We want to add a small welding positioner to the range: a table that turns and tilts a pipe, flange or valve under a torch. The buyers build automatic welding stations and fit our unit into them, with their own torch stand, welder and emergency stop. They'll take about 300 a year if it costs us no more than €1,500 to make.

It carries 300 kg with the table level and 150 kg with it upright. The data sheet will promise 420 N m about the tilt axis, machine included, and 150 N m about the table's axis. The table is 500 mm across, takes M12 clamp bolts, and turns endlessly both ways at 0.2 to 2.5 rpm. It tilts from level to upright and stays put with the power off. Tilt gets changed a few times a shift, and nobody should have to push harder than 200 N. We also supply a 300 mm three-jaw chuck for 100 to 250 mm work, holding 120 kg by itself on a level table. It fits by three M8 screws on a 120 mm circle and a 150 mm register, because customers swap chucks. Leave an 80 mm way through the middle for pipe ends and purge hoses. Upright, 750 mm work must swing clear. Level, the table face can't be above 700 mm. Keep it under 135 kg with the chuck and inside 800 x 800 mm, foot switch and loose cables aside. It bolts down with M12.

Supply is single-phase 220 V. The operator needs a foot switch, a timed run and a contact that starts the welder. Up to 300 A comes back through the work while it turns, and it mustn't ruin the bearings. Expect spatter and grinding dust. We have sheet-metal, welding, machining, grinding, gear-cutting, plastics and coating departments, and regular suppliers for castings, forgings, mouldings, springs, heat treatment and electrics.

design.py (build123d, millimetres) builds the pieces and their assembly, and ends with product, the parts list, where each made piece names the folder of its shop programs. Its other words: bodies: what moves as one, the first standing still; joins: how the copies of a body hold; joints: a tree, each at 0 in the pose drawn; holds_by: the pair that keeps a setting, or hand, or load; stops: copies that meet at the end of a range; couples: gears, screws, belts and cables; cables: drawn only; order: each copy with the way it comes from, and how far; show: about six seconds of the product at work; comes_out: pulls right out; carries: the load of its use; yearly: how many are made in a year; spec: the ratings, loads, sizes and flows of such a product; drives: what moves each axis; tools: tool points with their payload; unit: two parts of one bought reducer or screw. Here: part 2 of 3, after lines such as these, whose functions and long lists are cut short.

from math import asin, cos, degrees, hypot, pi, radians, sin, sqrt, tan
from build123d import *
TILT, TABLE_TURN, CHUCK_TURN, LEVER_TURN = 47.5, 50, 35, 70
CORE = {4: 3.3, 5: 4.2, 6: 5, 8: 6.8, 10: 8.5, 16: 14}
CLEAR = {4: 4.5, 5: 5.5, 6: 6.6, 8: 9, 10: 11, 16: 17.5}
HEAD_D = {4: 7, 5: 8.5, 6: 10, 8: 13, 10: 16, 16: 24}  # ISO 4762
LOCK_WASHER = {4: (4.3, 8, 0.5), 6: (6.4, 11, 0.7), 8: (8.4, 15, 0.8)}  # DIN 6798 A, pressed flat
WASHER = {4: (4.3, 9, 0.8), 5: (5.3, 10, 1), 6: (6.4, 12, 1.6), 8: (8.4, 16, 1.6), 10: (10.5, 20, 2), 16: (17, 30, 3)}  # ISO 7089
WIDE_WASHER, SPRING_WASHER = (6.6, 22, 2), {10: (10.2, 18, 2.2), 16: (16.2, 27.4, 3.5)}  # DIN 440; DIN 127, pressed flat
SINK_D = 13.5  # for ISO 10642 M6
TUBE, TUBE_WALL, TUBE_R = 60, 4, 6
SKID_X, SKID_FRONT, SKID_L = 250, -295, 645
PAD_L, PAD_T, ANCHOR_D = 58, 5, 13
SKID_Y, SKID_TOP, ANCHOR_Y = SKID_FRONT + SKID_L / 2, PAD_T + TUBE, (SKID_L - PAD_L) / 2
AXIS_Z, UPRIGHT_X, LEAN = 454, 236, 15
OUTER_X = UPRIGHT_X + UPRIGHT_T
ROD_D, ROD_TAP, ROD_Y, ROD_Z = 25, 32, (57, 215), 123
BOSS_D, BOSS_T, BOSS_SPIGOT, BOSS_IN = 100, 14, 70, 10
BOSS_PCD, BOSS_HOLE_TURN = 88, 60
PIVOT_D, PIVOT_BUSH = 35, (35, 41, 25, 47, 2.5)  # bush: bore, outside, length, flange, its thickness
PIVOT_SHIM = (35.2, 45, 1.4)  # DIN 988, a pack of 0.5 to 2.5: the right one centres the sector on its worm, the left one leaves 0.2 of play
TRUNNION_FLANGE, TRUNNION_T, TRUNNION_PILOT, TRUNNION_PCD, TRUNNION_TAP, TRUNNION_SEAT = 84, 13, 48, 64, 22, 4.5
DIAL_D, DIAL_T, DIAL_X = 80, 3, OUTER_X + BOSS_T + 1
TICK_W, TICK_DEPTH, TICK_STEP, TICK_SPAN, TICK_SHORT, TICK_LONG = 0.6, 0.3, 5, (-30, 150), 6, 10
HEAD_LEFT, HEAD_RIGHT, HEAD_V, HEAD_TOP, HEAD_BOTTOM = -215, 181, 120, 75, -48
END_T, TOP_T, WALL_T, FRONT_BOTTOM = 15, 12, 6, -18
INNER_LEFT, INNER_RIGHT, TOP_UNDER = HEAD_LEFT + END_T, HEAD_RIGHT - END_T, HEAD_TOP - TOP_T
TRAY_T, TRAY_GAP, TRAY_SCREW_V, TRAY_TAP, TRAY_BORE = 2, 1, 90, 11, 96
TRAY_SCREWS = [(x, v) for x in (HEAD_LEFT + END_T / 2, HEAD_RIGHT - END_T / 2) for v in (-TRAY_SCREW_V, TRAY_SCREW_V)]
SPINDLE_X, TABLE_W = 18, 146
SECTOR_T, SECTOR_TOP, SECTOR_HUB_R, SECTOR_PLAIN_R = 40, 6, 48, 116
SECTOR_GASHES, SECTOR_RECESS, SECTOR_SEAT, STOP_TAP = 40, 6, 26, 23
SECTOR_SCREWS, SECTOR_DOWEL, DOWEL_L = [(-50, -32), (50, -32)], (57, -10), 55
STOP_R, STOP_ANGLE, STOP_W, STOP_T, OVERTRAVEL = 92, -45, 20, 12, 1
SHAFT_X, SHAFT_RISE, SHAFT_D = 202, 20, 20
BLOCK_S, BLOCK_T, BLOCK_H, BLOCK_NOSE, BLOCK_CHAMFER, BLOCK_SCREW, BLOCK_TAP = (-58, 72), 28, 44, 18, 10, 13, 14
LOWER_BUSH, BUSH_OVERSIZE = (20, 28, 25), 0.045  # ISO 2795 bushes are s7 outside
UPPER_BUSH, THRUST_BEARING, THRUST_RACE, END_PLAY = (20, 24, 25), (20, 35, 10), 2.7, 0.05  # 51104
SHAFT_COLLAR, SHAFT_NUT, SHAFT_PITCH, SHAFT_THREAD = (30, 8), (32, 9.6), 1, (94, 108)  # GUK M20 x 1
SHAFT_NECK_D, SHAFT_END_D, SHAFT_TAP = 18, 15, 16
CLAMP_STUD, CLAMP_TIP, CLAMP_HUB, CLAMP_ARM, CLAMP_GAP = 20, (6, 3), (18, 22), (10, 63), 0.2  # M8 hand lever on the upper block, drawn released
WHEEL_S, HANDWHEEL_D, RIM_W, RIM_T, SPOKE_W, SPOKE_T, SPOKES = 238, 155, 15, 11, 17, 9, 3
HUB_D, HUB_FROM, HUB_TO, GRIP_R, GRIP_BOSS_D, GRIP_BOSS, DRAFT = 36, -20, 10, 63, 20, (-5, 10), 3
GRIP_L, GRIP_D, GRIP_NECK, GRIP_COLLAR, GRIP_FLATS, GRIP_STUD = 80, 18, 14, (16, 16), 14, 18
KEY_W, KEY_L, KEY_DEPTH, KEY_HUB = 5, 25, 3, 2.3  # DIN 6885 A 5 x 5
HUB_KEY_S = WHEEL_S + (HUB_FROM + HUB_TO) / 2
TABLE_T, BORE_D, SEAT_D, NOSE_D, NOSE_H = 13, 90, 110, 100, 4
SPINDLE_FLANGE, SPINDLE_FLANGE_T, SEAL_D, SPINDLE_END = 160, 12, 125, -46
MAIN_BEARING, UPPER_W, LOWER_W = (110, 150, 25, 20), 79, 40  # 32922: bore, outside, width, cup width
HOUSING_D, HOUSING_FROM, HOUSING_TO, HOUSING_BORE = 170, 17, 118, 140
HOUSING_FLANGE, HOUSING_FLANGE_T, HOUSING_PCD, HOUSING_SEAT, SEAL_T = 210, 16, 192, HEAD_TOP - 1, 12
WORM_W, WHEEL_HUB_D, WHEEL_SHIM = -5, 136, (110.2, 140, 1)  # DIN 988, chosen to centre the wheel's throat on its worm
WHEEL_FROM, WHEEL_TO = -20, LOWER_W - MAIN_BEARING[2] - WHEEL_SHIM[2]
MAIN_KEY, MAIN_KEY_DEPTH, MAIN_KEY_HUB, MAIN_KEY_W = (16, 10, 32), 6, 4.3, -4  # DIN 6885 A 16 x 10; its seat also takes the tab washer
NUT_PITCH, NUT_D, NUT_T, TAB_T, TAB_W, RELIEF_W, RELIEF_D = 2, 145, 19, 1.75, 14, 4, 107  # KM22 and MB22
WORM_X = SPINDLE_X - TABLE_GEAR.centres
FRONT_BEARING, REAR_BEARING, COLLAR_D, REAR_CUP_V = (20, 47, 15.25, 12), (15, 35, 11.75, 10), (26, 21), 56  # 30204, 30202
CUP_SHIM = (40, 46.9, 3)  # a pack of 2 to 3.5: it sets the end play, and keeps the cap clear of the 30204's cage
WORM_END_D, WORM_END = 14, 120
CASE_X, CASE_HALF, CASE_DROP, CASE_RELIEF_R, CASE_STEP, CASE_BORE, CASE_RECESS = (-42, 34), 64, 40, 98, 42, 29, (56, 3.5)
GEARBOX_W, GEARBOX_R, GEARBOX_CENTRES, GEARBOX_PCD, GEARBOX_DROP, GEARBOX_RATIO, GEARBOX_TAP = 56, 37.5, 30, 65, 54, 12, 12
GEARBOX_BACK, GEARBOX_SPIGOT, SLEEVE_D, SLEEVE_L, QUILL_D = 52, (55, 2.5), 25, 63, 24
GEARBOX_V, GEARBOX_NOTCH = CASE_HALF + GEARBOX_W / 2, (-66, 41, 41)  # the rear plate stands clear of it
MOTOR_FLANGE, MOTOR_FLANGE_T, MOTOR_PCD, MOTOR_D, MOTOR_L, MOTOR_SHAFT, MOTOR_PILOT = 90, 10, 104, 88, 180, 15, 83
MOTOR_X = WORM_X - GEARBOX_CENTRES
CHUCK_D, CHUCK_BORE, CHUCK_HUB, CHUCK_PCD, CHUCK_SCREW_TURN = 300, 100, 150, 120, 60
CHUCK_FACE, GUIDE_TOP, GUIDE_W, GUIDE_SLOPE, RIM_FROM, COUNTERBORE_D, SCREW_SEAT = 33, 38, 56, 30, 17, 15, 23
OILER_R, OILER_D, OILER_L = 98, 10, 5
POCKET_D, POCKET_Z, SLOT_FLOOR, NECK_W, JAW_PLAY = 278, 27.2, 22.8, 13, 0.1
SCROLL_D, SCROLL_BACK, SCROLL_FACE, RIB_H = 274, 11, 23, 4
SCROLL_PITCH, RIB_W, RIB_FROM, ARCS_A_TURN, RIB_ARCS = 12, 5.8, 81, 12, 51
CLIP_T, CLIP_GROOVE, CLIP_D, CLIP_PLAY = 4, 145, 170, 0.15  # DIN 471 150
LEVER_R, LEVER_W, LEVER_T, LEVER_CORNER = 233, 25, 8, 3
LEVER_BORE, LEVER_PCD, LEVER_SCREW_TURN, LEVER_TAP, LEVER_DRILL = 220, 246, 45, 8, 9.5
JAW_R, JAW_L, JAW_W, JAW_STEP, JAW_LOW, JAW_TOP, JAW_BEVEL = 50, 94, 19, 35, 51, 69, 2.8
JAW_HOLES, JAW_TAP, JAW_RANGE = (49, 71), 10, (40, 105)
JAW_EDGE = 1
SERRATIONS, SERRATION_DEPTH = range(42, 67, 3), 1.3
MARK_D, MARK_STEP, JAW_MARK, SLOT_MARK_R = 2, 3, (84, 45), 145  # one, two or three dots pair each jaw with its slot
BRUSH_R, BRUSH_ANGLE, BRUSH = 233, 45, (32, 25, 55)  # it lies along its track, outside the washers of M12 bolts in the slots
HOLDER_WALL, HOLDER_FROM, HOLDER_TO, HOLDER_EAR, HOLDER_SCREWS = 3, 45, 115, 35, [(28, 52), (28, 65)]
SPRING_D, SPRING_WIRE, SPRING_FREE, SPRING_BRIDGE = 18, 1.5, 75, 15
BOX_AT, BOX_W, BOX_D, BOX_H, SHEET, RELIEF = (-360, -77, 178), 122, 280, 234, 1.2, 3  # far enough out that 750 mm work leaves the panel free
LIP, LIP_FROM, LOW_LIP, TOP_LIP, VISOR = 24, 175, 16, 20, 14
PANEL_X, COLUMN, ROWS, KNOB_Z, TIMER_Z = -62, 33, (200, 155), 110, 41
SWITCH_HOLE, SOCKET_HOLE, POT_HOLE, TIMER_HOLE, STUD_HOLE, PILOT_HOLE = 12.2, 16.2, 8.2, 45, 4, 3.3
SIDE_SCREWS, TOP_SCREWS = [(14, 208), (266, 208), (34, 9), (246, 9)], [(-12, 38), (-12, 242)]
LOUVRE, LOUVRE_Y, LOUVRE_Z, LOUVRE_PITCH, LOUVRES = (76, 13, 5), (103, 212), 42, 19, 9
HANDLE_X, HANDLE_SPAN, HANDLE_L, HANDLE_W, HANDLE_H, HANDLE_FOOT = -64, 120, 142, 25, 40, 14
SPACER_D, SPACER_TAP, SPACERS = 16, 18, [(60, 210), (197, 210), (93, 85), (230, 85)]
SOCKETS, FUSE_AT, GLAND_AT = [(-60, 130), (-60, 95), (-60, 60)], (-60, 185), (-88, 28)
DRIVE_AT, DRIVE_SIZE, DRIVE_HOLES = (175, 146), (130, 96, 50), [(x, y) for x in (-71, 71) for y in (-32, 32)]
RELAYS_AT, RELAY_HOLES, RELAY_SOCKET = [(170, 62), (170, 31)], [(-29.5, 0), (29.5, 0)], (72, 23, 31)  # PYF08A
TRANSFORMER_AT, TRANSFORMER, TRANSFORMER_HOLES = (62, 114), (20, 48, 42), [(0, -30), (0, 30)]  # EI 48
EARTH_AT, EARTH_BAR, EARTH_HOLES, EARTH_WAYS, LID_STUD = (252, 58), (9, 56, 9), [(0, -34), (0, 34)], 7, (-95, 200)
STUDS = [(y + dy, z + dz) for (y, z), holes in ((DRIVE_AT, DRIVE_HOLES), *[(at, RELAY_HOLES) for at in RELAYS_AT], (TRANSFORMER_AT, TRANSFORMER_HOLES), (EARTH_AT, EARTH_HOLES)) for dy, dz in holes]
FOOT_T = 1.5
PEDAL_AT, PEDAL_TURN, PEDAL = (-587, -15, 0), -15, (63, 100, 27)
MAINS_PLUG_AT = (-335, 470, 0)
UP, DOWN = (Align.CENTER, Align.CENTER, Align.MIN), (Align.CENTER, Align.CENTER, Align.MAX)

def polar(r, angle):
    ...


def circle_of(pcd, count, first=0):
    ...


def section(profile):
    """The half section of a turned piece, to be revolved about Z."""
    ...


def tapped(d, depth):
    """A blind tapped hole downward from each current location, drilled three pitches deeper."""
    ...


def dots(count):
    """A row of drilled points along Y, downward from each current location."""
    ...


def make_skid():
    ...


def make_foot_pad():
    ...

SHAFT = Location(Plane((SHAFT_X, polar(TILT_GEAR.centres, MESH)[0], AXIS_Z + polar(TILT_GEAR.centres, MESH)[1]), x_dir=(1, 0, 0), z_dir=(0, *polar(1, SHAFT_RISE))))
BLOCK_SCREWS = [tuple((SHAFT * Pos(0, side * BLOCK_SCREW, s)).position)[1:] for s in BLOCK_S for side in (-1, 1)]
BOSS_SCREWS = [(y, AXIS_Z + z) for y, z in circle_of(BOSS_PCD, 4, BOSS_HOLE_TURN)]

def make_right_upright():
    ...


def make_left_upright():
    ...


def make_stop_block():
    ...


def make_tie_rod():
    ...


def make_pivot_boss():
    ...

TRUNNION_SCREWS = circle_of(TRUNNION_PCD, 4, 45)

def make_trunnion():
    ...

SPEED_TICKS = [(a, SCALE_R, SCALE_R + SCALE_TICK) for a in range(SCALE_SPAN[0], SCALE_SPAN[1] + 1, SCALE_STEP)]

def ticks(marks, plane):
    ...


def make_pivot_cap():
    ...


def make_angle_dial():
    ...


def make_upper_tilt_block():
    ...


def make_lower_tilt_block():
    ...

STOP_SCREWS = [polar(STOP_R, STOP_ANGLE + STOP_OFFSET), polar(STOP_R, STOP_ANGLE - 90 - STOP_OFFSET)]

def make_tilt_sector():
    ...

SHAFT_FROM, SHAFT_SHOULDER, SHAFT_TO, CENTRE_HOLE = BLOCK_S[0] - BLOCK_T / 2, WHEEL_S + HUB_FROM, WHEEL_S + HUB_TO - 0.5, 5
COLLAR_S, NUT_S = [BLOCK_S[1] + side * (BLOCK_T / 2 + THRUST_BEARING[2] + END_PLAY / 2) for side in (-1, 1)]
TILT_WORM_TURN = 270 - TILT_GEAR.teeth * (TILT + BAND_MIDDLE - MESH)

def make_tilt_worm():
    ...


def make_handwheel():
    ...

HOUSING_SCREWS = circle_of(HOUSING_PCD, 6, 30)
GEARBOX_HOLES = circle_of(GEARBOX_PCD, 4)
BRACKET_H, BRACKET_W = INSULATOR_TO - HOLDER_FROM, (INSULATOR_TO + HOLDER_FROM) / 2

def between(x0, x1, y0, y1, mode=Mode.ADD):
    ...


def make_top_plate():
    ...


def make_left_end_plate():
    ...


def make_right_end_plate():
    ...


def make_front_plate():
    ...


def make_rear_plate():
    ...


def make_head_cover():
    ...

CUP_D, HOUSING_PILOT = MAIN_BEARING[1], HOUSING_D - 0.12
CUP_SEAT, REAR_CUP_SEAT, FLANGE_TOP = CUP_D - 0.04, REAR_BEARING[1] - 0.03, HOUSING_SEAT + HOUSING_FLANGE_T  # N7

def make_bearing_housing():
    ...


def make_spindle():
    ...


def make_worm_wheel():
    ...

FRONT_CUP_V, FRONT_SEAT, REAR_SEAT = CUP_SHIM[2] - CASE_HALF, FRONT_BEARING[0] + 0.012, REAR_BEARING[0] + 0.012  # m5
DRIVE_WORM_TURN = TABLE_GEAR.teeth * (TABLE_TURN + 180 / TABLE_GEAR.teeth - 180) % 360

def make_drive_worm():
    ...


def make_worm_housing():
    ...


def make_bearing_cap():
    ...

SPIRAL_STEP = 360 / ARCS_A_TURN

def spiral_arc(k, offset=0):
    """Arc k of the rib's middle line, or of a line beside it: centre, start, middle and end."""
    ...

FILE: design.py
def rib_outline(width=RIB_W):
    with BuildSketch() as rib:
        with BuildLine():
            for k in range(RIB_ARCS):
                for side in (-1, 1):
                    ThreePointArc(*spiral_arc(k, side * width / 2)[1:])
            for k, end, way in ((0, 1, -90), (RIB_ARCS - 1, 3, 90)):
                tip = spiral_arc(k)[end] + Vector(polar(width / 2, (k + (end == 3)) * SPIRAL_STEP + way))
                ThreePointArc(spiral_arc(k, -width / 2)[end], tip, spiral_arc(k, width / 2)[end])
        make_face()
    return rib.sketch


SCROLL = [(CHUCK_HUB, SCROLL_BACK, 0.5), (SCROLL_D, SCROLL_BACK, 0.5), (SCROLL_D, SCROLL_FACE), (CHUCK_HUB, SCROLL_FACE, 0.5)]
LEVER_SCREWS = circle_of(LEVER_PCD, 4, LEVER_SCREW_TURN)


def make_scroll():
    with BuildPart() as scroll:
        revolve(section(SCROLL), Axis.Z)
        extrude(Pos(0, 0, SCROLL_FACE) * rib_outline(), amount=RIB_H, dir=(0, 0, 1))
        with Locations(-Plane.XY.offset(SCROLL_BACK)), Locations(*LEVER_SCREWS):
            Cylinder(6 / 2, LEVER_TAP, align=DOWN, mode=Mode.SUBTRACT)
            Cylinder(CORE[6] / 2, LEVER_DRILL, align=DOWN, mode=Mode.SUBTRACT)
    return scroll.part


def lever_outline():
    with BuildSketch() as outline:
        Circle(SCROLL_D / 2)
        RectangleRounded(2 * LEVER_R, LEVER_W, LEVER_CORNER)
        Circle(LEVER_BORE / 2, mode=Mode.SUBTRACT)
    return outline.sketch


def make_lever_ring():
    with BuildPart() as ring:
        extrude(lever_outline(), amount=LEVER_T)
        with Locations((0, 0, LEVER_T)), Locations(*LEVER_SCREWS):
            CounterSinkHole(CLEAR[6] / 2, SINK_D / 2, counter_sink_angle=90)
    return ring.part


TOOTH_W, TOOTH_TIP, JAW_SOLE = SCROLL_PITCH - RIB_W - 2 * JAW_PLAY, SCROLL_FACE + 2 * JAW_PLAY, POCKET_Z
TOOTH_R = 40  # both flanks are convex, so a jaw also runs turned end for end (jaws 2 and 3 then change slots)


def jaw_teeth(number):
    """Where the teeth of jaw 1, 2 or 3 stand, from its nose: each jaw a third of the pitch further out."""
    angle = CHUCK_TURN + 120 * (number - 1) - LEVER_TURN
    first = (RIB_FROM + SCROLL_PITCH * ((angle - SPIRAL_STEP / 2) / 360 + 0.5) - JAW_R - TOOTH_W / 2 - 1) % SCROLL_PITCH + TOOTH_W / 2 + 1
    return [first + k * SCROLL_PITCH for k in range(int((JAW_L - TOOTH_W / 2 - first) / SCROLL_PITCH) + 1)]


def jaw(number):
    with BuildPart() as piece:
        with BuildSketch(Plane.XZ):
            between(0, JAW_L, JAW_SOLE, JAW_LOW)
            between(0, JAW_STEP, JAW_LOW, JAW_TOP)
        extrude(amount=JAW_W / 2, both=True)
        with BuildSketch(Plane.YZ):
            for side in (-1, 1):
                with Locations((side * (NECK_W - JAW_PLAY + JAW_W) / 2, (CHUCK_FACE + GUIDE_TOP + JAW_PLAY / 2) / 2)):
                    Rectangle(JAW_W, GUIDE_TOP + JAW_PLAY / 2 - CHUCK_FACE)
        extrude(amount=JAW_L, mode=Mode.SUBTRACT)
        chamfer(piece.edges().filter_by(Axis.Z).group_by(Axis.X)[0].group_by(Axis.Z)[-1], JAW_BEVEL)
        chamfer(piece.edges().group_by(Axis.Z)[-1].filter_by(Axis.X), JAW_EDGE)
        with Locations(*[(0, 0, z) for z in SERRATIONS]):
            Box(sqrt(2) * SERRATION_DEPTH, JAW_W, sqrt(2) * SERRATION_DEPTH, rotation=(0, 45, 0), mode=Mode.SUBTRACT)
        with Locations(Location((JAW_MARK[0], JAW_W / 2, JAW_MARK[1]), (-90, 0, 90))):
            dots(number)
        with BuildSketch(Plane.XY.offset(TOOTH_TIP), mode=Mode.PRIVATE) as tooth:
            Rectangle(2 * TOOTH_W, JAW_W)
            for side in (-1, 1):
                with Locations((side * (TOOTH_R - TOOTH_W / 2), 0)):
                    Circle(TOOTH_R, mode=Mode.INTERSECT)
        extrude([Pos(x, 0, 0) * tooth.sketch.face() for x in jaw_teeth(number)], amount=JAW_SOLE - TOOTH_TIP)
        with Locations(*[(x, 0, JAW_LOW) for x in JAW_HOLES]):  # for extension jaws
            tapped(6, JAW_TAP)
    return piece.part


def make_jaw_1():
    return jaw(1)


def make_jaw_2():
    return jaw(2)


def make_jaw_3():
    return jaw(3)


# Control box

BUTTONS = [(PANEL_X - COLUMN, ROWS[0]), (PANEL_X, ROWS[0]), (PANEL_X, ROWS[1])]  # pilot lamp, reset, stop
TOGGLES = [(PANEL_X + COLUMN, ROWS[0]), (PANEL_X - COLUMN, ROWS[1]), (PANEL_X + COLUMN, ROWS[1])]  # power, mode, direction
FRONT_HOLES = [(*at, SWITCH_HOLE) for at in BUTTONS + TOGGLES] + [(PANEL_X, KNOB_Z, POT_HOLE)]
REAR_HOLES = [(*at, SOCKET_HOLE) for at in SOCKETS + [GLAND_AT]] + [(*FUSE_AT, SWITCH_HOLE)]
WALL_HOLES = [(*at, CLEAR[8]) for at in SPACERS] + [(*at, STUD_HOLE) for at in STUDS]
BEND = 2 * SHEET
HANDLE_SCREWS = [(HANDLE_X, BOX_D / 2 + side * HANDLE_SPAN / 2) for side in (-1, 1)]


def make_box_body():
    with BuildPart() as body:
        with BuildSketch(Plane.XY.offset(RELIEF)):  # side wall, front and back
            with Locations((-BOX_W / 2, BOX_D / 2)):
                RectangleRounded(BOX_W, BOX_D, BEND)
                RectangleRounded(BOX_W - BEND, BOX_D - BEND, SHEET, mode=Mode.SUBTRACT)
            between(-BOX_W, -BOX_W + BEND, LIP, BOX_D - LIP, Mode.SUBTRACT)
        extrude(amount=BOX_H - 2 * RELIEF)
        with BuildSketch():
            between(-BOX_W, -BOX_W + BEND, 0, BOX_D)
        extrude(amount=LIP_FROM, mode=Mode.SUBTRACT)
        with BuildSketch():
            for y in (0, BOX_D - SHEET):
                between(-BOX_W + RELIEF + 1, -RELIEF - 1, y, y + SHEET)
        extrude(amount=BOX_H)
        with BuildSketch(Plane.XZ.offset(-RELIEF)):  # floor and lips
            with Locations((-BOX_W / 2, BOX_H / 2)):
                RectangleRounded(BOX_W, BOX_H, BEND)
                RectangleRounded(BOX_W - BEND, BOX_H - BEND, SHEET, mode=Mode.SUBTRACT)
            between(-BOX_W, -TOP_LIP, LOW_LIP, BOX_H, Mode.SUBTRACT)
        extrude(amount=-(BOX_D - 2 * RELIEF))
        for plane, holes in ((Plane.XZ, FRONT_HOLES), (Plane.XZ.offset(-BOX_D), REAR_HOLES), (Plane.YZ, WALL_HOLES),
                             (Plane.YZ.offset(-BOX_W), [(*at, PILOT_HOLE) for at in SIDE_SCREWS]), (Plane.XY.offset(BOX_H), [(*at, PILOT_HOLE) for at in TOP_SCREWS])):
            with BuildSketch(plane):
                for a, b, d in holes:
                    with Locations((a, b)):
                        Circle(d / 2)
            extrude(amount=BEND, both=True, mode=Mode.SUBTRACT)
        with Locations((PANEL_X, 0, TIMER_Z)):  # IEC 61554 cut-out for a 48 mm instrument
            Box(TIMER_HOLE, 2 * BEND, TIMER_HOLE, mode=Mode.SUBTRACT)
        extrude(ticks(SPEED_TICKS, Plane.XZ.shift_origin((PANEL_X, 0, KNOB_Z))), amount=-TICK_DEPTH, mode=Mode.SUBTRACT)
    return body.part


LOUVRES_AT = [(y, LOUVRE_Z + k * LOUVRE_PITCH) for y in LOUVRE_Y for k in range(LOUVRES)]


def louvre_hood(lift):
    """A louvre's hood on the plane z = lift, open toward -y."""
    length, width, height = LOUVRE
    with BuildPart() as hood:
        with BuildSketch(Plane.XZ.offset(width / 2)):
            with Locations((0, lift)):
                Polygon((-length / 2, 0), (length / 2, 0), (length / 2 - height, height), (height - length / 2, height), align=None)
        extrude(amount=-width)
        split(bisect_by=Plane((0, width / 2, lift), z_dir=(0, height, width)), keep=Keep.BOTTOM)
        if lift:
            Box(length, width, lift, align=UP)
    return hood.part


def make_box_cover():
    outer = -BOX_W - SHEET
    with BuildPart() as cover:
        with BuildSketch(Plane.XZ.offset(VISOR)) as angle:
            between(outer, 0, 0, BOX_H + SHEET)
            between(-BOX_W, 0, 0, BOX_H, Mode.SUBTRACT)
            fillet(angle.vertices().sort_by_distance((outer, BOX_H + SHEET))[0], BEND)
            fillet(angle.vertices().sort_by_distance((-BOX_W, BOX_H))[0], SHEET)
        extrude(amount=-BOX_D - VISOR)
        with BuildSketch(Plane.YZ.offset(outer)):
            Polygon((-VISOR, 0), (0, 0), (-VISOR, BOX_H - SHEET), align=None)
            with Locations(*SIDE_SCREWS):
                Circle(CLEAR[4] / 2)
        extrude(amount=SHEET, mode=Mode.SUBTRACT)
        with BuildSketch(Plane.XY.offset(BOX_H)):
            with Locations(*TOP_SCREWS):
                Circle(CLEAR[4] / 2)
            with Locations(*HANDLE_SCREWS):
                Circle(CLEAR[6] / 2)
            with Locations(LID_STUD):  # filled flush by the earth stud's head
                Circle(STUD_HOLE / 2)
        extrude(amount=SHEET, mode=Mode.SUBTRACT)
        with Locations(*[Plane((-BOX_W, y, z), x_dir=(0, -1, 0), z_dir=(-1, 0, 0)) for y, z in LOUVRES_AT]):
            add(louvre_hood(SHEET))
            add(louvre_hood(0), mode=Mode.SUBTRACT)
    return cover.part


SPACER_L = -BOX_AT[0] - OUTER_X


def make_box_spacer():
    with BuildPart() as spacer:
        Cylinder(SPACER_D / 2, SPACER_L, align=UP)
        with Locations((0, 0, SPACER_L)):
            tapped(8, SPACER_TAP)
    return spacer.part


# Standard parts


def make_ring(bore, outside, height):
    with BuildPart() as ring:
        Cylinder(outside / 2, height, align=UP)
        Hole(bore / 2)
    return ring.part


def hex_socket(top, across_flats, depth):
    with BuildSketch(Plane.XY.offset(top)) as socket:
        RegularPolygon(across_flats / 2, 6, major_radius=False)
    extrude(socket.sketch, amount=-depth, mode=Mode.SUBTRACT)


def make_cap_screw(d, length):
    with BuildPart() as screw:
        revolve(section([(0, -length), (d, -length, 0.6), (d, 0), (HEAD_D[d], 0), (HEAD_D[d], d, d / 10), (0, d)]), Axis.Z)
        hex_socket(d, {4: 3, 5: 4, 6: 5, 8: 6, 10: 8, 16: 14}[d], 0.55 * d)
    return screw.part


def make_button_screw(length):
    with BuildPart() as screw:
        revolve(section([(0, -length), (5, -length, 0.6), (5, 0), (9.5, 0), (9.5, 0.4), (7.6, 1.8), (4, 2.75), (0, 2.75)]), Axis.Z)
        hex_socket(2.75, 3, 1.6)
    return screw.part


def make_countersunk_screw(length):
    with BuildPart() as screw:
        revolve(section([(0, -length), (6, -length, 0.6), (6, -3.72), (13.44, 0), (0, 0)]), Axis.Z)
        hex_socket(0, 4, 2.4)
    return screw.part


def make_tapping_screw():
    with BuildPart() as screw:
        revolve(section([(0, -9.5), (0.8, -9.5), (4.2, -6.1), (4.2, 0), (8, 0), (8, 2), (5.2, 3.4), (0, 3.4)]), Axis.Z)
        with Locations((0, 0, 3.4)), PolarLocations(0, 2, 0, 180):
            Box(4.4, 1, 3.6, mode=Mode.SUBTRACT)
    return screw.part


def make_nut(d, across_flats, height):
    with BuildPart() as nut:
        with BuildSketch():
            RegularPolygon(across_flats / 2, 6, major_radius=False)
            Circle(d / 2, mode=Mode.SUBTRACT)
        extrude(amount=height)
    return nut.part


def make_pin(d, length):
    with BuildPart() as pin:
        revolve(section([(0, 0), (d, 0, d / 10), (d, length, d / 10), (0, length)]), Axis.Z)
    return pin.part


def make_key(width, height, length):
    with BuildPart() as key:
        with BuildSketch(Plane.YZ):
            SlotOverall(length, width, rotation=90)
        extrude(amount=height)
    return key.part


def make_bush(bore, outside, length, flange, flange_t):
    with BuildPart() as bush:
        revolve(section([(bore, -flange_t, 0.5), (flange, -flange_t), (flange, 0), (outside + BUSH_OVERSIZE, 0), (outside + BUSH_OVERSIZE, length - flange_t, 0.5), (bore, length - flange_t, 0.5)]), Axis.Z)
    return bush.part


def make_plain_bush(bore, outside, length):
    with BuildPart() as bush:
        revolve(section([(bore, 0, 0.5), (outside + BUSH_OVERSIZE, 0, 0.5), (outside + BUSH_OVERSIZE, length, 0.5), (bore, length, 0.5)]), Axis.Z)
    return bush.part


def make_upper_shaft_bush():
    with BuildPart() as bush:
        add(make_plain_bush(*UPPER_BUSH))
        with Locations(Location((0, 0, UPPER_BUSH[2] / 2), (-90, 0, 0))):  # the clamp lever's tip passes here
            Cylinder(CLEAR[6] / 2, UPPER_BUSH[1], align=UP, mode=Mode.SUBTRACT)
    return bush.part


def make_clamp_lever():
    tip_d, tip_l = CLAMP_TIP
    hub_d, hub_h = CLAMP_HUB
    with BuildPart() as lever:
        revolve(section([(0, -CLAMP_STUD), (tip_d, -CLAMP_STUD, 0.5), (tip_d, tip_l - CLAMP_STUD), (8, tip_l - CLAMP_STUD), (8, 0), (hub_d, 0, 1), (hub_d, hub_h, 2), (0, hub_h)]), Axis.Z)
        with Locations((0, 0, hub_h - 7)):
            Cylinder(CLAMP_ARM[0] / 2, CLAMP_ARM[1], rotation=(0, 90, 0), align=UP)
    return lever.part


def make_thrust_ring():
    """The shaft washer of a thrust bearing, with its balls and cage."""
    bore, outside, width = THRUST_BEARING
    with BuildPart() as ring:
        revolve(section([(bore, 0), (outside, 0), (outside, THRUST_RACE), (outside - 2, THRUST_RACE), (outside - 2, width - THRUST_RACE), (bore + 2, width - THRUST_RACE), (bore + 2, THRUST_RACE), (bore, THRUST_RACE)]), Axis.Z)
    return ring.part


def make_shaft_nut():
    outside, height = SHAFT_NUT
    with BuildPart() as nut:
        revolve(section([(SHAFT_D, 0), (outside, 0, 0.5), (outside, 0.6 * height), (outside - 5, 0.6 * height), (outside - 5, height, 1), (SHAFT_D, height)]), Axis.Z)
        with PolarLocations(outside / 2, 4):
            Box(4, 4, 2 * height, mode=Mode.SUBTRACT)
    return nut.part


def grip_pin(play=0):
    return [(8 + play, GRIP_COLLAR[1]), (8 + play, GRIP_L - 16 - play), (11 + play, GRIP_L - 16 - play), (11 + play, GRIP_L - 12 + play), (0, GRIP_L - 12 + play)]


def make_grip_spindle():
    with BuildPart() as spindle:
        revolve(section([(0, -GRIP_STUD), (8, -GRIP_STUD, 1), (8, 0), (GRIP_COLLAR[0], 0, 0.5), (*GRIP_COLLAR, 0.5), *grip_pin()]), Axis.Z)
        with PolarLocations(GRIP_FLATS / 2, 2):
            Box(GRIP_FLATS, GRIP_FLATS, GRIP_COLLAR[1], align=(Align.MIN, Align.CENTER, Align.MIN), mode=Mode.SUBTRACT)
    return spindle.part


def make_grip():
    foot = GRIP_COLLAR[1] + 0.3
    with BuildPart() as grip:
        with BuildSketch(Plane.XZ):
            with BuildLine():
                waist = Spline((GRIP_NECK / 2, foot), (GRIP_D / 2, GRIP_L / 2), tangents=((0, 1), (0, 1)))
                body = Line(waist @ 1, (GRIP_D / 2, GRIP_L - GRIP_D / 2))
                tip = TangentArc(body @ 1, (0, GRIP_L), tangent=(0, 1))
                Polyline(tip @ 1, (0, foot), waist @ 0)
            make_face()
        revolve(axis=Axis.Z)
        revolve(section([(0, GRIP_COLLAR[1]), *grip_pin(0.2)]), Axis.Z, mode=Mode.SUBTRACT)
    return grip.part


def make_grease_nipple():
    with BuildPart() as nipple:
        revolve(section([(2, -5.5), (6, -5.5, 0.5), (6, 3), (4.5, 5), (4.5, 6), (6.5, 7.5), (6.5, 8.5), (4.5, 10.5), (2, 10.5)]), Axis.Z)
        add(make_nut(5, 7, 3))
    return nipple.part


def raceway(bore, outside, cup):
    return bore + 0.65 * (outside - bore), bore + 0.65 * (outside - bore) + 2 * cup * tan(radians(12))


def make_bearing_cup(bore, outside, width, cup):
    small, large = raceway(bore, outside, cup)
    with BuildPart() as ring:
        revolve(section([(small, 0), (outside, 0, 0.6), (outside, cup), (large, cup)]), Axis.Z)
    return ring.part


def make_bearing_cone(bore, outside, width, cup):
    small, large = raceway(bore, outside, cup)
    rib = (bore + outside) / 2
    with BuildPart() as ring:
        revolve(section([(bore, 0.75), (small + 0.25, 0.75), (large - 0.06, cup), (rib, cup), (rib, width), (bore, width, 0.6)]), Axis.Z)
    return ring.part


def make_shaft_seal():
    with BuildPart() as seal:
        revolve(section([(CUP_D, 0), (CUP_D, SEAL_T), (SEAL_D, SEAL_T), (SEAL_D, 4), (SEAL_D + 5, 4), (SEAL_D + 5, SEAL_T - 3), (CUP_D - 5, SEAL_T - 3), (CUP_D - 5, 0)]), Axis.Z)
    return seal.part


def make_locknut():
    with BuildPart() as nut:
        revolve(section([(SEAT_D, -NUT_T), (NUT_D, -NUT_T, 1), (NUT_D, 0, 5), (SEAT_D, 0)]), Axis.Z)
        with PolarLocations(NUT_D / 2, 4):
            Box(10, 12, 2 * NUT_T, mode=Mode.SUBTRACT)
    return nut.part


def make_tab_washer():
    with BuildPart() as washer:
        with BuildSketch():
            Circle(NUT_D / 2 - 6)
            with PolarLocations(NUT_D / 2 - 1, 19):
                Rectangle(12, 11)
            Circle(SEAT_D / 2 + 0.1, mode=Mode.SUBTRACT)
            with Locations((SEAT_D / 2, 0)):
                Rectangle(10, TAB_W)
        extrude(amount=-TAB_T)
    return washer.part


def make_circlip():
    with BuildPart() as clip:
        add(make_ring(CLIP_GROOVE, CLIP_D, CLIP_T))
        with Locations((CLIP_D / 2, 0)):
            Box(CLIP_D / 2, 8, CLIP_D, mode=Mode.SUBTRACT)
        with PolarLocations((CLIP_D + CHUCK_HUB) / 4, 2, -7, 14, endpoint=True):
            Hole(2)
    return clip.part


def make_oiler():
    with BuildPart() as oiler:
        revolve(section([(0, -OILER_L), (OILER_D, -OILER_L, 0.4), (OILER_D, 0.3), (5, 0.3), (4.5, -1), (0, -1)]), Axis.Z)
        with Locations((0, 0, -1.8)):
            Sphere(2)
    return oiler.part


GEARBOX_WHEEL = 2 * GEARBOX_CENTRES - MOTOR_SHAFT - 1


def make_gearbox_sleeve(play=0):
    with BuildPart() as sleeve:
        Cylinder(SLEEVE_D / 2 + play, SLEEVE_L + 20 * play)
        Cylinder(GEARBOX_WHEEL / 2 + 10 * play, 14 + 2 * play)
        if not play:
            Hole(WORM_END_D / 2)
            Box(WORM_END_D / 2 + KEY_HUB, KEY_W, SLEEVE_L, align=(Align.MIN, Align.CENTER, Align.CENTER), mode=Mode.SUBTRACT)
    return sleeve.part


def motor_shaft_end():
    with BuildSketch() as keyed:
        Circle(MOTOR_SHAFT / 2)
        Rectangle(MOTOR_SHAFT / 2 + 2, KEY_W, align=(Align.MIN, Align.CENTER))
    return keyed.sketch


def make_gearbox_input(play=0):
    with BuildPart() as quill:
        revolve(section([(0, 5 - play), (QUILL_D + 2 * play, 5 - play), (QUILL_D + 2 * play, 30 + play), (MOTOR_SHAFT + 2 * play, 30 + play), (MOTOR_SHAFT + 2 * play, 82 + play), (0, 82 + play)]), Axis.Z)
        if not play:
            extrude(motor_shaft_end(), amount=27, mode=Mode.SUBTRACT)
    return quill.part


def make_gearbox_case():
    with BuildPart() as case:
        with BuildSketch(Plane.XZ) as side:
            between(-GEARBOX_BACK, GEARBOX_R, -GEARBOX_R, GEARBOX_R)
            fillet(side.vertices().group_by(Axis.X)[-1], GEARBOX_R - 1)
        extrude(amount=GEARBOX_W / 2, both=True)
        Cylinder(GEARBOX_SPIGOT[0] / 2, GEARBOX_W + 2 * GEARBOX_SPIGOT[1], rotation=(90, 0, 0))
        Cylinder(GEARBOX_SPIGOT[0] / 2 - 5, SLEEVE_L / 2 + 3, rotation=(-90, 0, 0), align=UP)  # cap over the hollow shaft's free end
        with Locations((-GEARBOX_CENTRES, 0, -GEARBOX_DROP)):
            Box(MOTOR_FLANGE, MOTOR_FLANGE, MOTOR_FLANGE_T, align=UP)
            Cylinder(GEARBOX_BACK - GEARBOX_CENTRES, GEARBOX_DROP, align=UP)
            Cylinder(MOTOR_PILOT / 2, 2.5, align=UP, mode=Mode.SUBTRACT)
            Cylinder(QUILL_D / 2 - 1.5, 5, align=UP, mode=Mode.SUBTRACT)
            add(make_gearbox_input(0.05), mode=Mode.SUBTRACT)
            with Locations(*circle_of(MOTOR_PCD, 4, 45)):
                Cylinder(6 / 2, MOTOR_FLANGE_T, align=UP, mode=Mode.SUBTRACT)
        add(make_gearbox_sleeve(0.05), rotation=(90, 0, 0), mode=Mode.SUBTRACT)
        with Locations(Plane.XZ.offset(GEARBOX_W / 2)), Locations(*GEARBOX_HOLES):
            Cylinder(6 / 2, GEARBOX_TAP, align=DOWN, mode=Mode.SUBTRACT)
    return case.part


ARMATURE = [(0, -MOTOR_L + 8), (12, -MOTOR_L + 8), (12, -MOTOR_L + 22), (30, -MOTOR_L + 22), (30, -MOTOR_L + 45), (58, -MOTOR_L + 45), (58, -30), (17, -30), (17, 2), (0, 2)]
MOTOR_GLAND = -MOTOR_L + 18


def make_motor_rotor():
    with BuildPart() as rotor:
        revolve(section(ARMATURE), Axis.Z)
        extrude(Pos(0, 0, 2) * motor_shaft_end(), amount=24)
    return rotor.part


def make_motor():
    with BuildPart() as motor:
        with BuildSketch():
            RectangleRounded(MOTOR_FLANGE, MOTOR_FLANGE, 6)
            with Locations(*circle_of(MOTOR_PCD, 4, 45)):
                Circle(CLEAR[6] / 2, mode=Mode.SUBTRACT)
        extrude(amount=-MOTOR_FLANGE_T)
        revolve(section([(0, -MOTOR_L), (MOTOR_D, -MOTOR_L, 3), (MOTOR_D, -MOTOR_L + 36), (MOTOR_D - 1, -MOTOR_L + 36), (MOTOR_D - 1, -1), (MOTOR_PILOT, -1), (MOTOR_PILOT, 2), (0, 2)]), Axis.Z)
        with Locations((0, 0, MOTOR_GLAND + 4)):  # brush caps
            Cylinder(9, MOTOR_D + 3, rotation=(0, 90, 0))
        with Locations(Location((0, MOTOR_D / 2 - 2, MOTOR_GLAND), (-90, 0, 0))):  # cable gland
            Cylinder(8, 16, align=UP)
        revolve(section([(0, -MOTOR_L + 7.9), (12.1, -MOTOR_L + 7.9), (12.1, -MOTOR_L + 21), (59, -MOTOR_L + 21), (59, -29.9), (17.1, -29.9), (17.1, 2), (0, 2)]), Axis.Z, mode=Mode.SUBTRACT)
    return motor.part

def make_brush_holder():
    wide, deep = BRUSH[0] + 2 * HOLDER_WALL, BRUSH[1] + 2 * HOLDER_WALL
    with BuildPart() as holder:
        Box(wide, deep, HOLDER_TO - HOLDER_FROM, align=UP)
        with Locations((0, (deep - HOLDER_WALL) / 2, 0)):
            Box(HOLDER_EAR, HOLDER_WALL, BRACKET_H, align=(Align.MIN, Align.CENTER, Align.MIN))
        Box(BRUSH[0] + 0.2, BRUSH[1] + 0.2, HOLDER_TO, align=UP, mode=Mode.SUBTRACT)
        Box(SPRING_BRIDGE, deep, HOLDER_WALL, align=UP)  # the leads pass on both sides of it, and follow the brush as it wears
        Cylinder(SPRING_D / 2 - SPRING_WIRE - 0.2, 14, align=UP)  # seat of the spring
        with Locations(Plane.XZ), Locations(*[(x, w - HOLDER_FROM) for x, w in HOLDER_SCREWS]):
            Hole(CLEAR[4] / 2)
    return holder.part


def make_brush():
    with BuildPart() as brush:
        Box(*BRUSH, align=DOWN)
    return brush.part


def make_lug():
    with BuildPart() as lug:
        with BuildSketch(Plane.XZ):
            SlotOverall(34, 12, rotation=90)
            with Locations((0, -12)):
                Circle(9.5)
                Circle(5.25, mode=Mode.SUBTRACT)
        extrude(amount=1.2, both=True)
        with Locations((0, 0, 8)):
            Cylinder(8, 14, align=UP)
    return lug.part


def make_handle():
    with BuildPart() as handle:
        with BuildSketch(Plane.YZ) as bow:
            between(-HANDLE_L / 2, HANDLE_L / 2, 0, HANDLE_H)
            fillet(bow.vertices().group_by(Axis.Y)[-1], 22)
            RectangleRounded(HANDLE_SPAN - 24, 2 * (HANDLE_H - 11), 12, mode=Mode.SUBTRACT)
        extrude(amount=HANDLE_W / 2, both=True)
        fillet(handle.edges().filter_by(lambda e: abs(abs(e.center().X) - HANDLE_W / 2) < 0.01 and e.center().Z > 0.01), 2.5)
        for side in (-1, 1):
            with Locations((0, side * (HANDLE_SPAN / 2 + 7), HANDLE_FOOT)):
                Box(HANDLE_W - 9, 28, HANDLE_H, align=UP, mode=Mode.SUBTRACT)
            with Locations((0, side * HANDLE_SPAN / 2)):
                Hole(CLEAR[6] / 2)
    return handle.part


def lugs(places, z):
    """Solder or push-on tags that end at z."""
    with Locations(*[(x, y, z) for x, y in places]):
        Box(1, 4, 7, align=UP)


TOGGLE_TAGS, TOGGLE_END = [(x, y) for x in (-5, 5) for y in (-10, 0, 10)], -28
BUTTON_TAGS, BUTTON_END = [(-3.5, 0), (3.5, 0)], -30
POT_TAGS, POT_END = [(x, -9) for x in (-6, 0, 6)], -19
TIMER_TAGS, TIMER_END = [(x, 12) for x in (-15, -5, 5, 15)], -96
SOCKET_WAYS, SOCKET_END = {"Welder": 2, "Motor": 4, "Pedal": 3}, -17  # no plug fits another's socket
SOCKET_TAGS = [circle_of(9, ways, 180 - 45 * (ways == 4) - 30 * (ways == 3)) for ways in SOCKET_WAYS.values()]
PANEL_NUT_T, KNOB_SCREW = 2.5, Location((-9, 0, 12), (0, -90, 0))


def make_toggle_switch():
    with BuildPart() as switch:
        with Locations((0, 0, -SHEET)):
            Box(18, 30, 20, align=DOWN)
            Cylinder(12 / 2, 11, align=UP)
        lugs(TOGGLE_TAGS, TOGGLE_END)
        with Locations(Location((0, 0, 6), (10, 0, 0))):
            Cone(2, 2.8, 17, align=UP)
            with Locations((0, 0, 17)):
                Sphere(2.9)
    return switch.part


def make_bezel():
    with BuildPart() as bezel:
        revolve(section([(0, -24), (12, -24), (12, 0), (17, 0), (17, 6, 1), (13, 6), (13, 2), (0, 2)]), Axis.Z)
        lugs(BUTTON_TAGS, BUTTON_END)
    return bezel.part


def make_button(height):
    with BuildPart() as button:
        Cylinder(13 / 2, height, align=UP)
        fillet(button.edges().sort_by(Axis.Z)[-1], 2)
    return button.part


def make_fuse_holder():
    with BuildPart() as holder:
        revolve(section([(0, -24), (12, -24), (12, 0), (16, 0), (16, 3), (13, 3), (13, 11, 1), (0, 11)]), Axis.Z)
        lugs(BUTTON_TAGS, BUTTON_END)
    return holder.part


def make_potentiometer():
    with BuildPart() as pot:
        revolve(section([(0, -13), (24, -13), (24, -SHEET), (8, -SHEET), (8, 6), (6.06, 6), (6.06, -6), (16.2, -6), (16.2, -8.1), (0, -8.1)]), Axis.Z)
        lugs(POT_TAGS, POT_END)
    return pot.part


def make_potentiometer_shaft():
    with BuildPart() as shaft:
        revolve(section([(0, -8.05), (16, -8.05), (16, -6.05), (6, -6.05), (6, 18, 0.5), (0, 18)]), Axis.Z)
    return shaft.part


def make_knob():
    with BuildPart() as knob:
        revolve(section([(16, 1), (32, 1), (32, 3), (27, 5), (25, 20, 1), (18, 20), (18, 19), (0, 19), (0, 18), (6, 18), (6, 7), (16, 7)]), Axis.Z)
        with Locations((0, 0, 6)), PolarLocations(16, 7):
            Cylinder(4.5, 20, align=UP, mode=Mode.SUBTRACT)
        with Locations(KNOB_SCREW):
            Cylinder(4 / 2, 16, mode=Mode.SUBTRACT)
    return knob.part


def make_set_screw():
    with BuildPart() as screw:
        revolve(section([(0, -6), (4, -6, 0.5), (4, 0), (0, 0)]), Axis.Z)
        hex_socket(0, 2, 2.3)
    return screw.part


def make_knob_cap():
    with BuildPart() as cap:
        Cylinder(9, 1.2, align=UP)
    return cap.part


def make_timer():
    with BuildPart() as timer:
        Box(48, 48, 13, align=UP)
        Box(TIMER_HOLE - 0.2, TIMER_HOLE - 0.2, -TIMER_END - 6, align=DOWN)
        with BuildSketch(Plane.YZ):  # barbs behind the panel
            for side in (-1, 1):
                Polygon((side * 22, -SHEET), (side * 22, -9), (side * (TIMER_HOLE / 2 + 0.5), -SHEET), align=None)
        extrude(amount=6, both=True)
        lugs(TIMER_TAGS, TIMER_END)
        with Locations((0, 12, 13)):
            Box(40, 17, 2, mode=Mode.SUBTRACT)
        with Locations((0, -9, 13)):
            with GridLocations(6.5, 0, 5, 1):  # thumbwheels
                Box(4, 6, 3, mode=Mode.SUBTRACT)
            with GridLocations(6.5, 13, 5, 2):
                Box(3, 3, 2)
    return timer.part


def make_timer_display():
    with BuildPart() as display:
        Box(40, 17, 1, align=UP)
    return display.part


def make_timer_cover():
    with BuildPart() as cover:
        with BuildSketch():
            RectangleRounded(53, 53, 3)
        extrude(amount=17)
        Box(48, 48, 15.5, align=UP, mode=Mode.SUBTRACT)
        with Locations((0, 27, 5)):  # hinge
            Cylinder(2, 26, rotation=(0, 90, 0))
    return cover.part


def make_socket(tags):
    with BuildPart() as socket:
        revolve(section([(0, -11), (16, -11), (16, 0), (19, 0), (19, 2), (16, 2), (16, 8), (13, 8), (13, 1), (0, 1)]), Axis.Z)
        lugs(tags, SOCKET_END)
    return socket.part


PLUG_END = 36


def make_plug():
    with BuildPart() as plug:
        revolve(section([(0, 8), (16, 8), (16, 2), (19, 2), (19, 12), (16, 12), (16, 26), (12, 30), (12, PLUG_END), (0, PLUG_END)]), Axis.Z)
    return plug.part


def make_gland():
    with BuildPart() as gland:
        revolve(section([(7.2, -8), (16, -8), (16, 3.5), (15.2, 3.5), (15.2, 5.5), (21.2, 5.5), (21.2, 25, 3), (7.2, 25)]), Axis.Z)
        add(make_nut(15, 19, 3.5))
    return gland.part


DRIVE_TERMINALS = [(-50 + 9 * k, DRIVE_SIZE[1] / 2 - 4, 16) for k in range(11)]
RELAY_TERMINALS = [(x, y, 16) for x in (-31, -19, 19, 31) for y in (-8.5, 8.5)]


def make_drive_case():
    length, height, depth = DRIVE_SIZE
    with BuildPart() as case:
        with BuildSketch():
            Rectangle(length + 22, height)
            with Locations(*DRIVE_HOLES):
                Circle(CLEAR[4] / 2, mode=Mode.SUBTRACT)
        extrude(amount=FOOT_T)
        Box(length, height, depth, align=UP)
        with Locations((0, 1, FOOT_T)):
            Box(length - 2, height, depth - FOOT_T - 1, align=UP, mode=Mode.SUBTRACT)
        with Locations((0, height / 2, 10)):
            Box(length - 2, 40, depth, align=UP, mode=Mode.SUBTRACT)
        with Locations((0, 0, FOOT_T)), GridLocations(length - 14, height - 14, 2, 2):
            Cylinder(3, 5, align=UP)
    return case.part


def make_drive_board():
    length, height, _ = DRIVE_SIZE
    with BuildPart() as board:
        with Locations((0, 0, FOOT_T + 5)):
            Box(length - 6, height - 6, 1.6, align=UP)
            with Locations((-5, height / 2 - 10)):
                Box(100, 12, 16, align=UP)  # terminal blocks
            with Locations((-35, -15), (-8, -15)):
                Cylinder(11, 36, align=UP)  # link capacitors
            with Locations((35, -10)):
                Box(36, 50, 28, align=UP)  # bridge and switch on their sink
    return board.part


def relay_pins(mode):
    with GridLocations(6, 13, 4, 2):
        Cylinder(1.1, 6, align=DOWN, mode=mode)


def make_relay_socket():
    length, width, height = RELAY_SOCKET
    with BuildPart() as socket:
        Box(length, width, 16, align=UP)
        Box(30, width, height, align=UP)
        with Locations(*[(x, y, FOOT_T) for x, y in RELAY_HOLES]):
            Box(13, 12, height, align=UP, mode=Mode.SUBTRACT)
            Hole(CLEAR[4] / 2)
        with Locations((0, 0, height)):
            relay_pins(Mode.SUBTRACT)
    return socket.part


def make_relay():
    with BuildPart() as relay:
        Box(28, 21.5, 35, align=UP)
        relay_pins(Mode.ADD)
    return relay.part


TRANSFORMER_TAGS, TRANSFORMER_END = [(x, y) for x in (-17, 17) for y in (-10, 10)], 34
EARTH_TERMINALS = [(0, EARTH_BAR[1] * ((k + 0.5) / EARTH_WAYS - 0.5), EARTH_BAR[2] + 2) for k in range(EARTH_WAYS)]


def feet(holes, width):
    """A strap with a stud hole at each end."""
    with BuildSketch() as strap:
        Rectangle(width, 2 * holes[1][1] + 10)
        with Locations(*holes):
            Circle(CLEAR[4] / 2, mode=Mode.SUBTRACT)
    return strap.sketch


def make_transformer():
    with BuildPart() as transformer:
        extrude(feet(TRANSFORMER_HOLES, TRANSFORMER[0]), amount=FOOT_T)
        Box(*TRANSFORMER, align=UP)
        with Locations((0, 0, TRANSFORMER_END)):
            Box(42, 32, 26, align=DOWN)  # windings
        lugs(TRANSFORMER_TAGS, TRANSFORMER_END)
    return transformer.part


def make_earth_bar():
    with BuildPart() as bar:
        extrude(feet(EARTH_HOLES, EARTH_BAR[0]), amount=FOOT_T)
        Box(*EARTH_BAR, align=UP)
        with Locations(*EARTH_TERMINALS):
            Cylinder(3, 2, align=DOWN)
    return bar.part


def make_earth_tag(d):
    with BuildPart() as tag:
        with BuildSketch():
            Circle(d / 2 + 2.5)
            Rectangle(5, 16, align=(Align.CENTER, Align.MIN))
            Circle(d / 2 + 0.15, mode=Mode.SUBTRACT)
        extrude(amount=FOOT_T)
        with Locations((0, 13, 0)):
            Box(5, 6, 6, align=UP)
    return tag.part


def make_foot_switch():
    wide, long, high = PEDAL
    with BuildPart() as pedal:
        with Locations((0, 0, 3)):
            Box(wide - 6, long - 6, 16, align=UP)
        with GridLocations(wide - 18, long - 20, 2, 2):
            Cylinder(6, 3, align=UP)
        with BuildSketch(Plane.XY.offset(high - 16)):
            RectangleRounded(wide, long, 3)
        extrude(amount=13)
        with Locations((0, -long / 2 + 31, high - 3)):
            Box(wide - 6, 58, 1.5, align=UP)
            with GridLocations(0, 4, 1, 14):
                Box(wide - 6, 2, 3, align=UP)
        with Locations((0, long / 2 - 28, high - 15)):
            Cylinder(6, wide + 1, rotation=(0, 90, 0))
            Cylinder(3, wide + 6, rotation=(0, 90, 0))
    return pedal.part


def make_mains_plug():
    with BuildPart() as plug:
        with Locations((0, 0, 9)):
            Box(34, 30, 18)
            with Locations((0, -20, 0)):
                Cylinder(6, 20, rotation=(90, 0, 0))
            with Locations((-7, 22, -3), (7, 22, -3), (0, 22, 5)):
                Box(1.5, 18, 6)
    return plug.part


# Places

HEAD = Location((0, 0, AXIS_Z), (TILT, 0, 0))
AXIS = HEAD * Pos(SPINDLE_X, 0, 0)
ROTOR = AXIS * Rot(0, 0, TABLE_TURN)
TABLE = ROTOR * Pos(0, 0, TABLE_W)
CHUCK = AXIS * Pos(0, 0, TABLE_W) * Rot(0, 0, CHUCK_TURN)
LEVER = AXIS * Pos(0, 0, TABLE_W) * Rot(0, 0, LEVER_TURN)
WORM = HEAD * Location((WORM_X, 0, WORM_W), (-90, 0, 0))
MOTOR = HEAD * Pos(MOTOR_X, GEARBOX_V, WORM_W - GEARBOX_DROP)
CASE = HEAD * Pos(WORM_X, 0, WORM_W)
CRANK = SHAFT * Rot(0, 0, TILT_WORM_TURN)
GRIP = CRANK * Pos(GRIP_R, 0, WHEEL_S + GRIP_BOSS[1])
HOLDER = AXIS * Rot(0, 0, -BRUSH_ANGLE) * Pos(0, -BRUSH_R, 0)
BOX = Pos(*BOX_AT)
FLIP = Rot(180, 0, 0)
FOOT_SWITCH = Location(PEDAL_AT, (0, 0, PEDAL_TURN))
MAINS_PLUG = Pos(*MAINS_PLUG_AT)


def facing(side, x, y=0, z=0):
    """A place whose Z points to the right (side 1) or the left (side -1)."""
    return Location(Plane((x, y, z), x_dir=(0, side, 0), z_dir=(side, 0, 0)))


def front(x, y, z):
    return Location(Plane((x, y, z), x_dir=(1, 0, 0), z_dir=(0, -1, 0)))


def rear(x, y, z):
    return Location(Plane((x, y, z), x_dir=(-1, 0, 0), z_dir=(0, 1, 0)))


def panel(at):
    return BOX * front(at[0], 0, at[1])


def back(at):
    return BOX * rear(at[0], BOX_D, at[1])


def wall(at, lift=0):
    return BOX * facing(-1, -SHEET - lift, *at)


SIDES = (-1, 1)
BEHIND = Pos(0, 0, -SHEET) * FLIP
FRAME_TAG, LID_TAG = wall(SPACERS[-1], LOCK_WASHER[8][2]) * Rot(0, 0, 180), BOX * Pos(*LID_STUD, BOX_H - LOCK_WASHER[4][2]) * FLIP
FRONT_CUP, REAR_CUP = WORM * Pos(0, 0, FRONT_CUP_V), WORM * Pos(0, 0, REAR_CUP_V) * FLIP
EAR_FACE = BRUSH[1] / 2

if __name__ == "__main__":
    skid, pad, rod, boss, trunnion, spacer = make_skid(), make_foot_pad(), make_tie_rod(), make_pivot_boss(), make_trunnion(), make_box_spacer()
    m4x12, m5x12, m6x16, m6x20, m6x30, m8x16, m8x20, m8x25, m8x35, m8x50, m10x20, m10x25, m10x40, m16x35 = [
        make_cap_screw(*size) for size in ((4, 12), (5, 12), (6, 16), (6, 20), (6, 30), (8, 16), (8, 20), (8, 25), (8, 35), (8, 50), (10, 20), (10, 25), (10, 40), (16, 35))]
    m5x10, sunk14, sunk20, tapping = make_button_screw(10), make_countersunk_screw(14), make_countersunk_screw(20), make_tapping_screw()
    washer4, washer5, washer6, washer8, washer10, washer16 = [make_ring(*size) for size in WASHER.values()]
    spring10, spring16 = [make_ring(*size) for size in SPRING_WASHER.values()]
    pivot_bush, thrust_ring, thrust_race = make_bush(*PIVOT_BUSH), make_thrust_ring(), make_ring(THRUST_BEARING[0] + 1, THRUST_BEARING[1], THRUST_RACE)
    main_cup, main_cone = make_bearing_cup(*MAIN_BEARING), make_bearing_cone(*MAIN_BEARING)
    key, stud, lock4, nut4, nut6 = make_key(KEY_W, KEY_W, KEY_L), make_pin(4, 10), make_ring(*LOCK_WASHER[4]), make_nut(4, 7, 3.2), make_nut(6, 10, 5.2)
    toggle, bezel, plug, relay_socket, relay = make_toggle_switch(), make_bezel(), make_plug(), make_relay_socket(), make_relay()
    nut12, nut16 = make_nut(12, 14, PANEL_NUT_T), make_nut(16, 19, PANEL_NUT_T)
    assembly = Compound(children=[
        *[Location((side * SKID_X, SKID_Y, PAD_T + TUBE / 2)) * skid for side in SIDES],  # Skid
        *[Location((side * SKID_X, SKID_Y + k * ANCHOR_Y, 0)) * pad for side in SIDES for k in (-1, 0, 1)],  # Foot pad
        facing(-1, -UPRIGHT_X, 0, AXIS_Z) * Rot(0, 0, -LEAN) * make_left_upright(),  # Left upright-1
        facing(1, UPRIGHT_X, 0, AXIS_Z) * Rot(0, 0, LEAN) * make_right_upright(),  # Right upright-1
        facing(1, UPRIGHT_X - STOP_T, 0, AXIS_Z) * Rot(0, 0, STOP_ANGLE) * Pos(STOP_R, 0, 0) * make_stop_block(),  # Stop block-1
        *[facing(1, 0, y, ROD_Z) * rod for y in ROD_Y],  # Tie rod
        *[facing(side, side * OUTER_X, y, ROD_Z) * washer16 for side in SIDES for y in ROD_Y],  # Tie rod washer
        *[facing(side, side * (OUTER_X + WASHER[16][2]), y, ROD_Z) * spring16 for side in SIDES for y in ROD_Y],  # Tie rod spring washer
        *[facing(side, side * (OUTER_X + WASHER[16][2] + SPRING_WASHER[16][2]), y, ROD_Z) * m16x35 for side in SIDES for y in ROD_Y],  # Tie rod screw
        facing(-1, -OUTER_X, 0, AXIS_Z) * Rot(0, 0, -2 * BOSS_HOLE_TURN + 90) * boss,  # Pivot boss-1
        facing(1, OUTER_X, 0, AXIS_Z) * boss,  # Pivot boss-2
        *[facing(side, side * (OUTER_X - BOSS_IN), 0, AXIS_Z) * pivot_bush for side in SIDES],  # Pivot bush
        *[facing(-side, side * UPRIGHT_X, y, z) * m6x16 for side in SIDES for y, z in BOSS_SCREWS],  # Boss screw
        SHAFT * Pos(0, 0, BLOCK_S[0]) * make_lower_tilt_block(),  # Lower tilt block-1
        SHAFT * Pos(0, 0, BLOCK_S[1]) * make_upper_tilt_block(),  # Upper tilt block-1
        SHAFT * Pos(0, 0, SHAFT_FROM) * make_plain_bush(*LOWER_BUSH),  # Lower shaft bush-1
        SHAFT * Pos(0, 0, BLOCK_S[1] - UPPER_BUSH[2] / 2) * make_upper_shaft_bush(),  # Upper shaft bush-1
        SHAFT * Pos(0, SHAFT_D / 2 + CLAMP_GAP + CLAMP_STUD, BLOCK_S[1]) * Rot(-90, 0, 0) * Rot(0, 0, -90) * make_clamp_lever(),  # Clamp lever-1
        *[SHAFT * Pos(0, 0, BLOCK_S[1]) * end * Pos(0, 0, BLOCK_T / 2) * thrust_race for end in (FLIP, Pos())],  # Thrust bearing race
        *[CRANK * place * thrust_ring for place in (Pos(0, 0, COLLAR_S), Pos(0, 0, NUT_S) * FLIP)],  # Thrust bearing ring
        CRANK * Pos(0, 0, NUT_S) * make_shaft_nut(),  # Thrust nut-1
        *[facing(1, OUTER_X, y, z) * washer10 for y, z in BLOCK_SCREWS],  # Block washer
        *[facing(1, OUTER_X + WASHER[10][2], y, z) * spring10 for y, z in BLOCK_SCREWS],  # Block spring washer
        *[facing(1, OUTER_X + WASHER[10][2] + SPRING_WASHER[10][2], y, z) * m10x20 for y, z in BLOCK_SCREWS],  # Block screw
        CRANK * make_tilt_worm(),  # Tilt worm-1
        CRANK * Pos(SHAFT_END_D / 2 - KEY_DEPTH, 0, HUB_KEY_S) * key,  # Key-1
        CRANK * Pos(0, 0, WHEEL_S) * make_handwheel(),  # Handwheel-1
        GRIP * make_grip_spindle(),  # Grip spindle-1
        GRIP * make_grip(),  # Grip-1
        CRANK * Pos(0, 0, WHEEL_S + HUB_TO) * make_ring(*WIDE_WASHER),  # Handwheel washer-1
        CRANK * Pos(0, 0, WHEEL_S + HUB_TO + WIDE_WASHER[2]) * make_ring(*LOCK_WASHER[6]),  # Handwheel lock washer-1
        CRANK * Pos(0, 0, WHEEL_S + HUB_TO + WIDE_WASHER[2] + LOCK_WASHER[6][2]) * m6x16,  # Handwheel screw-1
        HEAD * Pos(0, 0, TOP_UNDER) * make_top_plate(),  # Top plate-1
        HEAD * facing(-1, INNER_LEFT) * make_left_end_plate(),  # Left end plate-1
        HEAD * facing(1, INNER_RIGHT) * make_right_end_plate(),  # Right end plate-1
        HEAD * front(0, WALL_T - HEAD_V, 0) * make_front_plate(),  # Front plate-1
        HEAD * front(0, HEAD_V, 0) * make_rear_plate(),  # Rear plate-1
        HEAD * Pos(0, 0, HEAD_BOTTOM - TRAY_T) * make_head_cover(),  # Head cover-1
        *[HEAD * Pos(x, v, HEAD_BOTTOM - TRAY_T) * FLIP * m5x10 for x, v in TRAY_SCREWS],  # Cover screw
        *[HEAD * facing(side, -side * HEAD_LEFT) * trunnion for side in SIDES],  # Trunnion
        *[HEAD * facing(-1, HEAD_LEFT - TRUNNION_SEAT, v, w) * m8x20 for v, w in TRUNNION_SCREWS],  # Left trunnion screw
        *[HEAD * facing(1, TRUNNION_SEAT - HEAD_LEFT, v, w) * m8x50 for v, w in TRUNNION_SCREWS],  # Right trunnion screw
        *[HEAD * facing(side, side * (TRUNNION_T - HEAD_LEFT)) * make_ring(*PIVOT_SHIM) for side in SIDES],  # Pivot shim
        HEAD * facing(1, HEAD_RIGHT) * make_tilt_sector(),  # Tilt sector-1
        *[HEAD * facing(1, HEAD_RIGHT + SECTOR_SEAT, v, w) * m10x40 for v, w in SECTOR_SCREWS],  # Sector screw
        HEAD * facing(-1, HEAD_RIGHT + SECTOR_T, *SECTOR_DOWEL) * make_pin(10, DOWEL_L),  # Sector dowel-1
        *[HEAD * facing(1, HEAD_RIGHT + SECTOR_T, v, w) * m10x20 for v, w in STOP_SCREWS],  # Stop screw
        HEAD * facing(-1, -DIAL_X) * make_pivot_cap(),  # Pivot cap-1
        HEAD * facing(1, DIAL_X) * make_angle_dial(),  # Angle dial-1
        *[HEAD * facing(side, side * (DIAL_X + DIAL_T)) * washer10 for side in SIDES],  # Pivot washer
        *[HEAD * facing(side, side * (DIAL_X + DIAL_T + WASHER[10][2])) * spring10 for side in SIDES],  # Pivot spring washer
        *[HEAD * facing(side, side * (DIAL_X + DIAL_T + WASHER[10][2] + SPRING_WASHER[10][2])) * m10x25 for side in SIDES],  # Pivot screw
        AXIS * make_bearing_housing(),  # Bearing housing-1
        *[AXIS * Pos(x, v, FLANGE_TOP) * m8x25 for x, v in HOUSING_SCREWS],  # Housing screw
        *[place * main_cup for place in (AXIS * Pos(0, 0, UPPER_W), AXIS * Pos(0, 0, LOWER_W) * FLIP)],  # Spindle bearing cup
        *[place * main_cone for place in (AXIS * Pos(0, 0, UPPER_W), AXIS * Pos(0, 0, LOWER_W) * FLIP)],  # Spindle bearing cone
        AXIS * Pos(0, 0, HOUSING_TO - SEAL_T) * make_shaft_seal(),  # Shaft seal-1
        ROTOR * make_spindle(),  # Spindle-1
        ROTOR * Pos(SEAT_D / 2 - MAIN_KEY_DEPTH, 0, MAIN_KEY_W) * make_key(*MAIN_KEY),  # Spindle key-1
        ROTOR * Pos(0, 0, WHEEL_TO) * make_ring(*WHEEL_SHIM),  # Wheel shim-1
        ROTOR * Pos(0, 0, WORM_W) * make_worm_wheel(),  # Worm wheel-1
        ROTOR * Pos(0, 0, WHEEL_FROM) * make_tab_washer(),  # Tab washer-1
        ROTOR * Pos(0, 0, WHEEL_FROM - TAB_T) * make_locknut(),  # Locknut-1
        WORM * Rot(0, 0, DRIVE_WORM_TURN) * make_drive_worm(),  # Drive worm-1
        WORM * Rot(0, 0, DRIVE_WORM_TURN) * Pos(WORM_END_D / 2 - KEY_DEPTH, 0, GEARBOX_V) * key,  # Key-2
        CASE * make_worm_housing(),  # Worm housing-1
        FRONT_CUP * make_bearing_cup(*FRONT_BEARING),  # Front worm bearing cup-1
        FRONT_CUP * make_bearing_cone(*FRONT_BEARING),  # Front worm bearing cone-1
        REAR_CUP * make_bearing_cup(*REAR_BEARING),  # Rear worm bearing cup-1
        REAR_CUP * make_bearing_cone(*REAR_BEARING),  # Rear worm bearing cone-1
        FRONT_CUP * FLIP * make_ring(*CUP_SHIM),  # Cup shim-1
        CASE * front(0, -CASE_HALF, 0) * make_bearing_cap(),  # Bearing cap-1
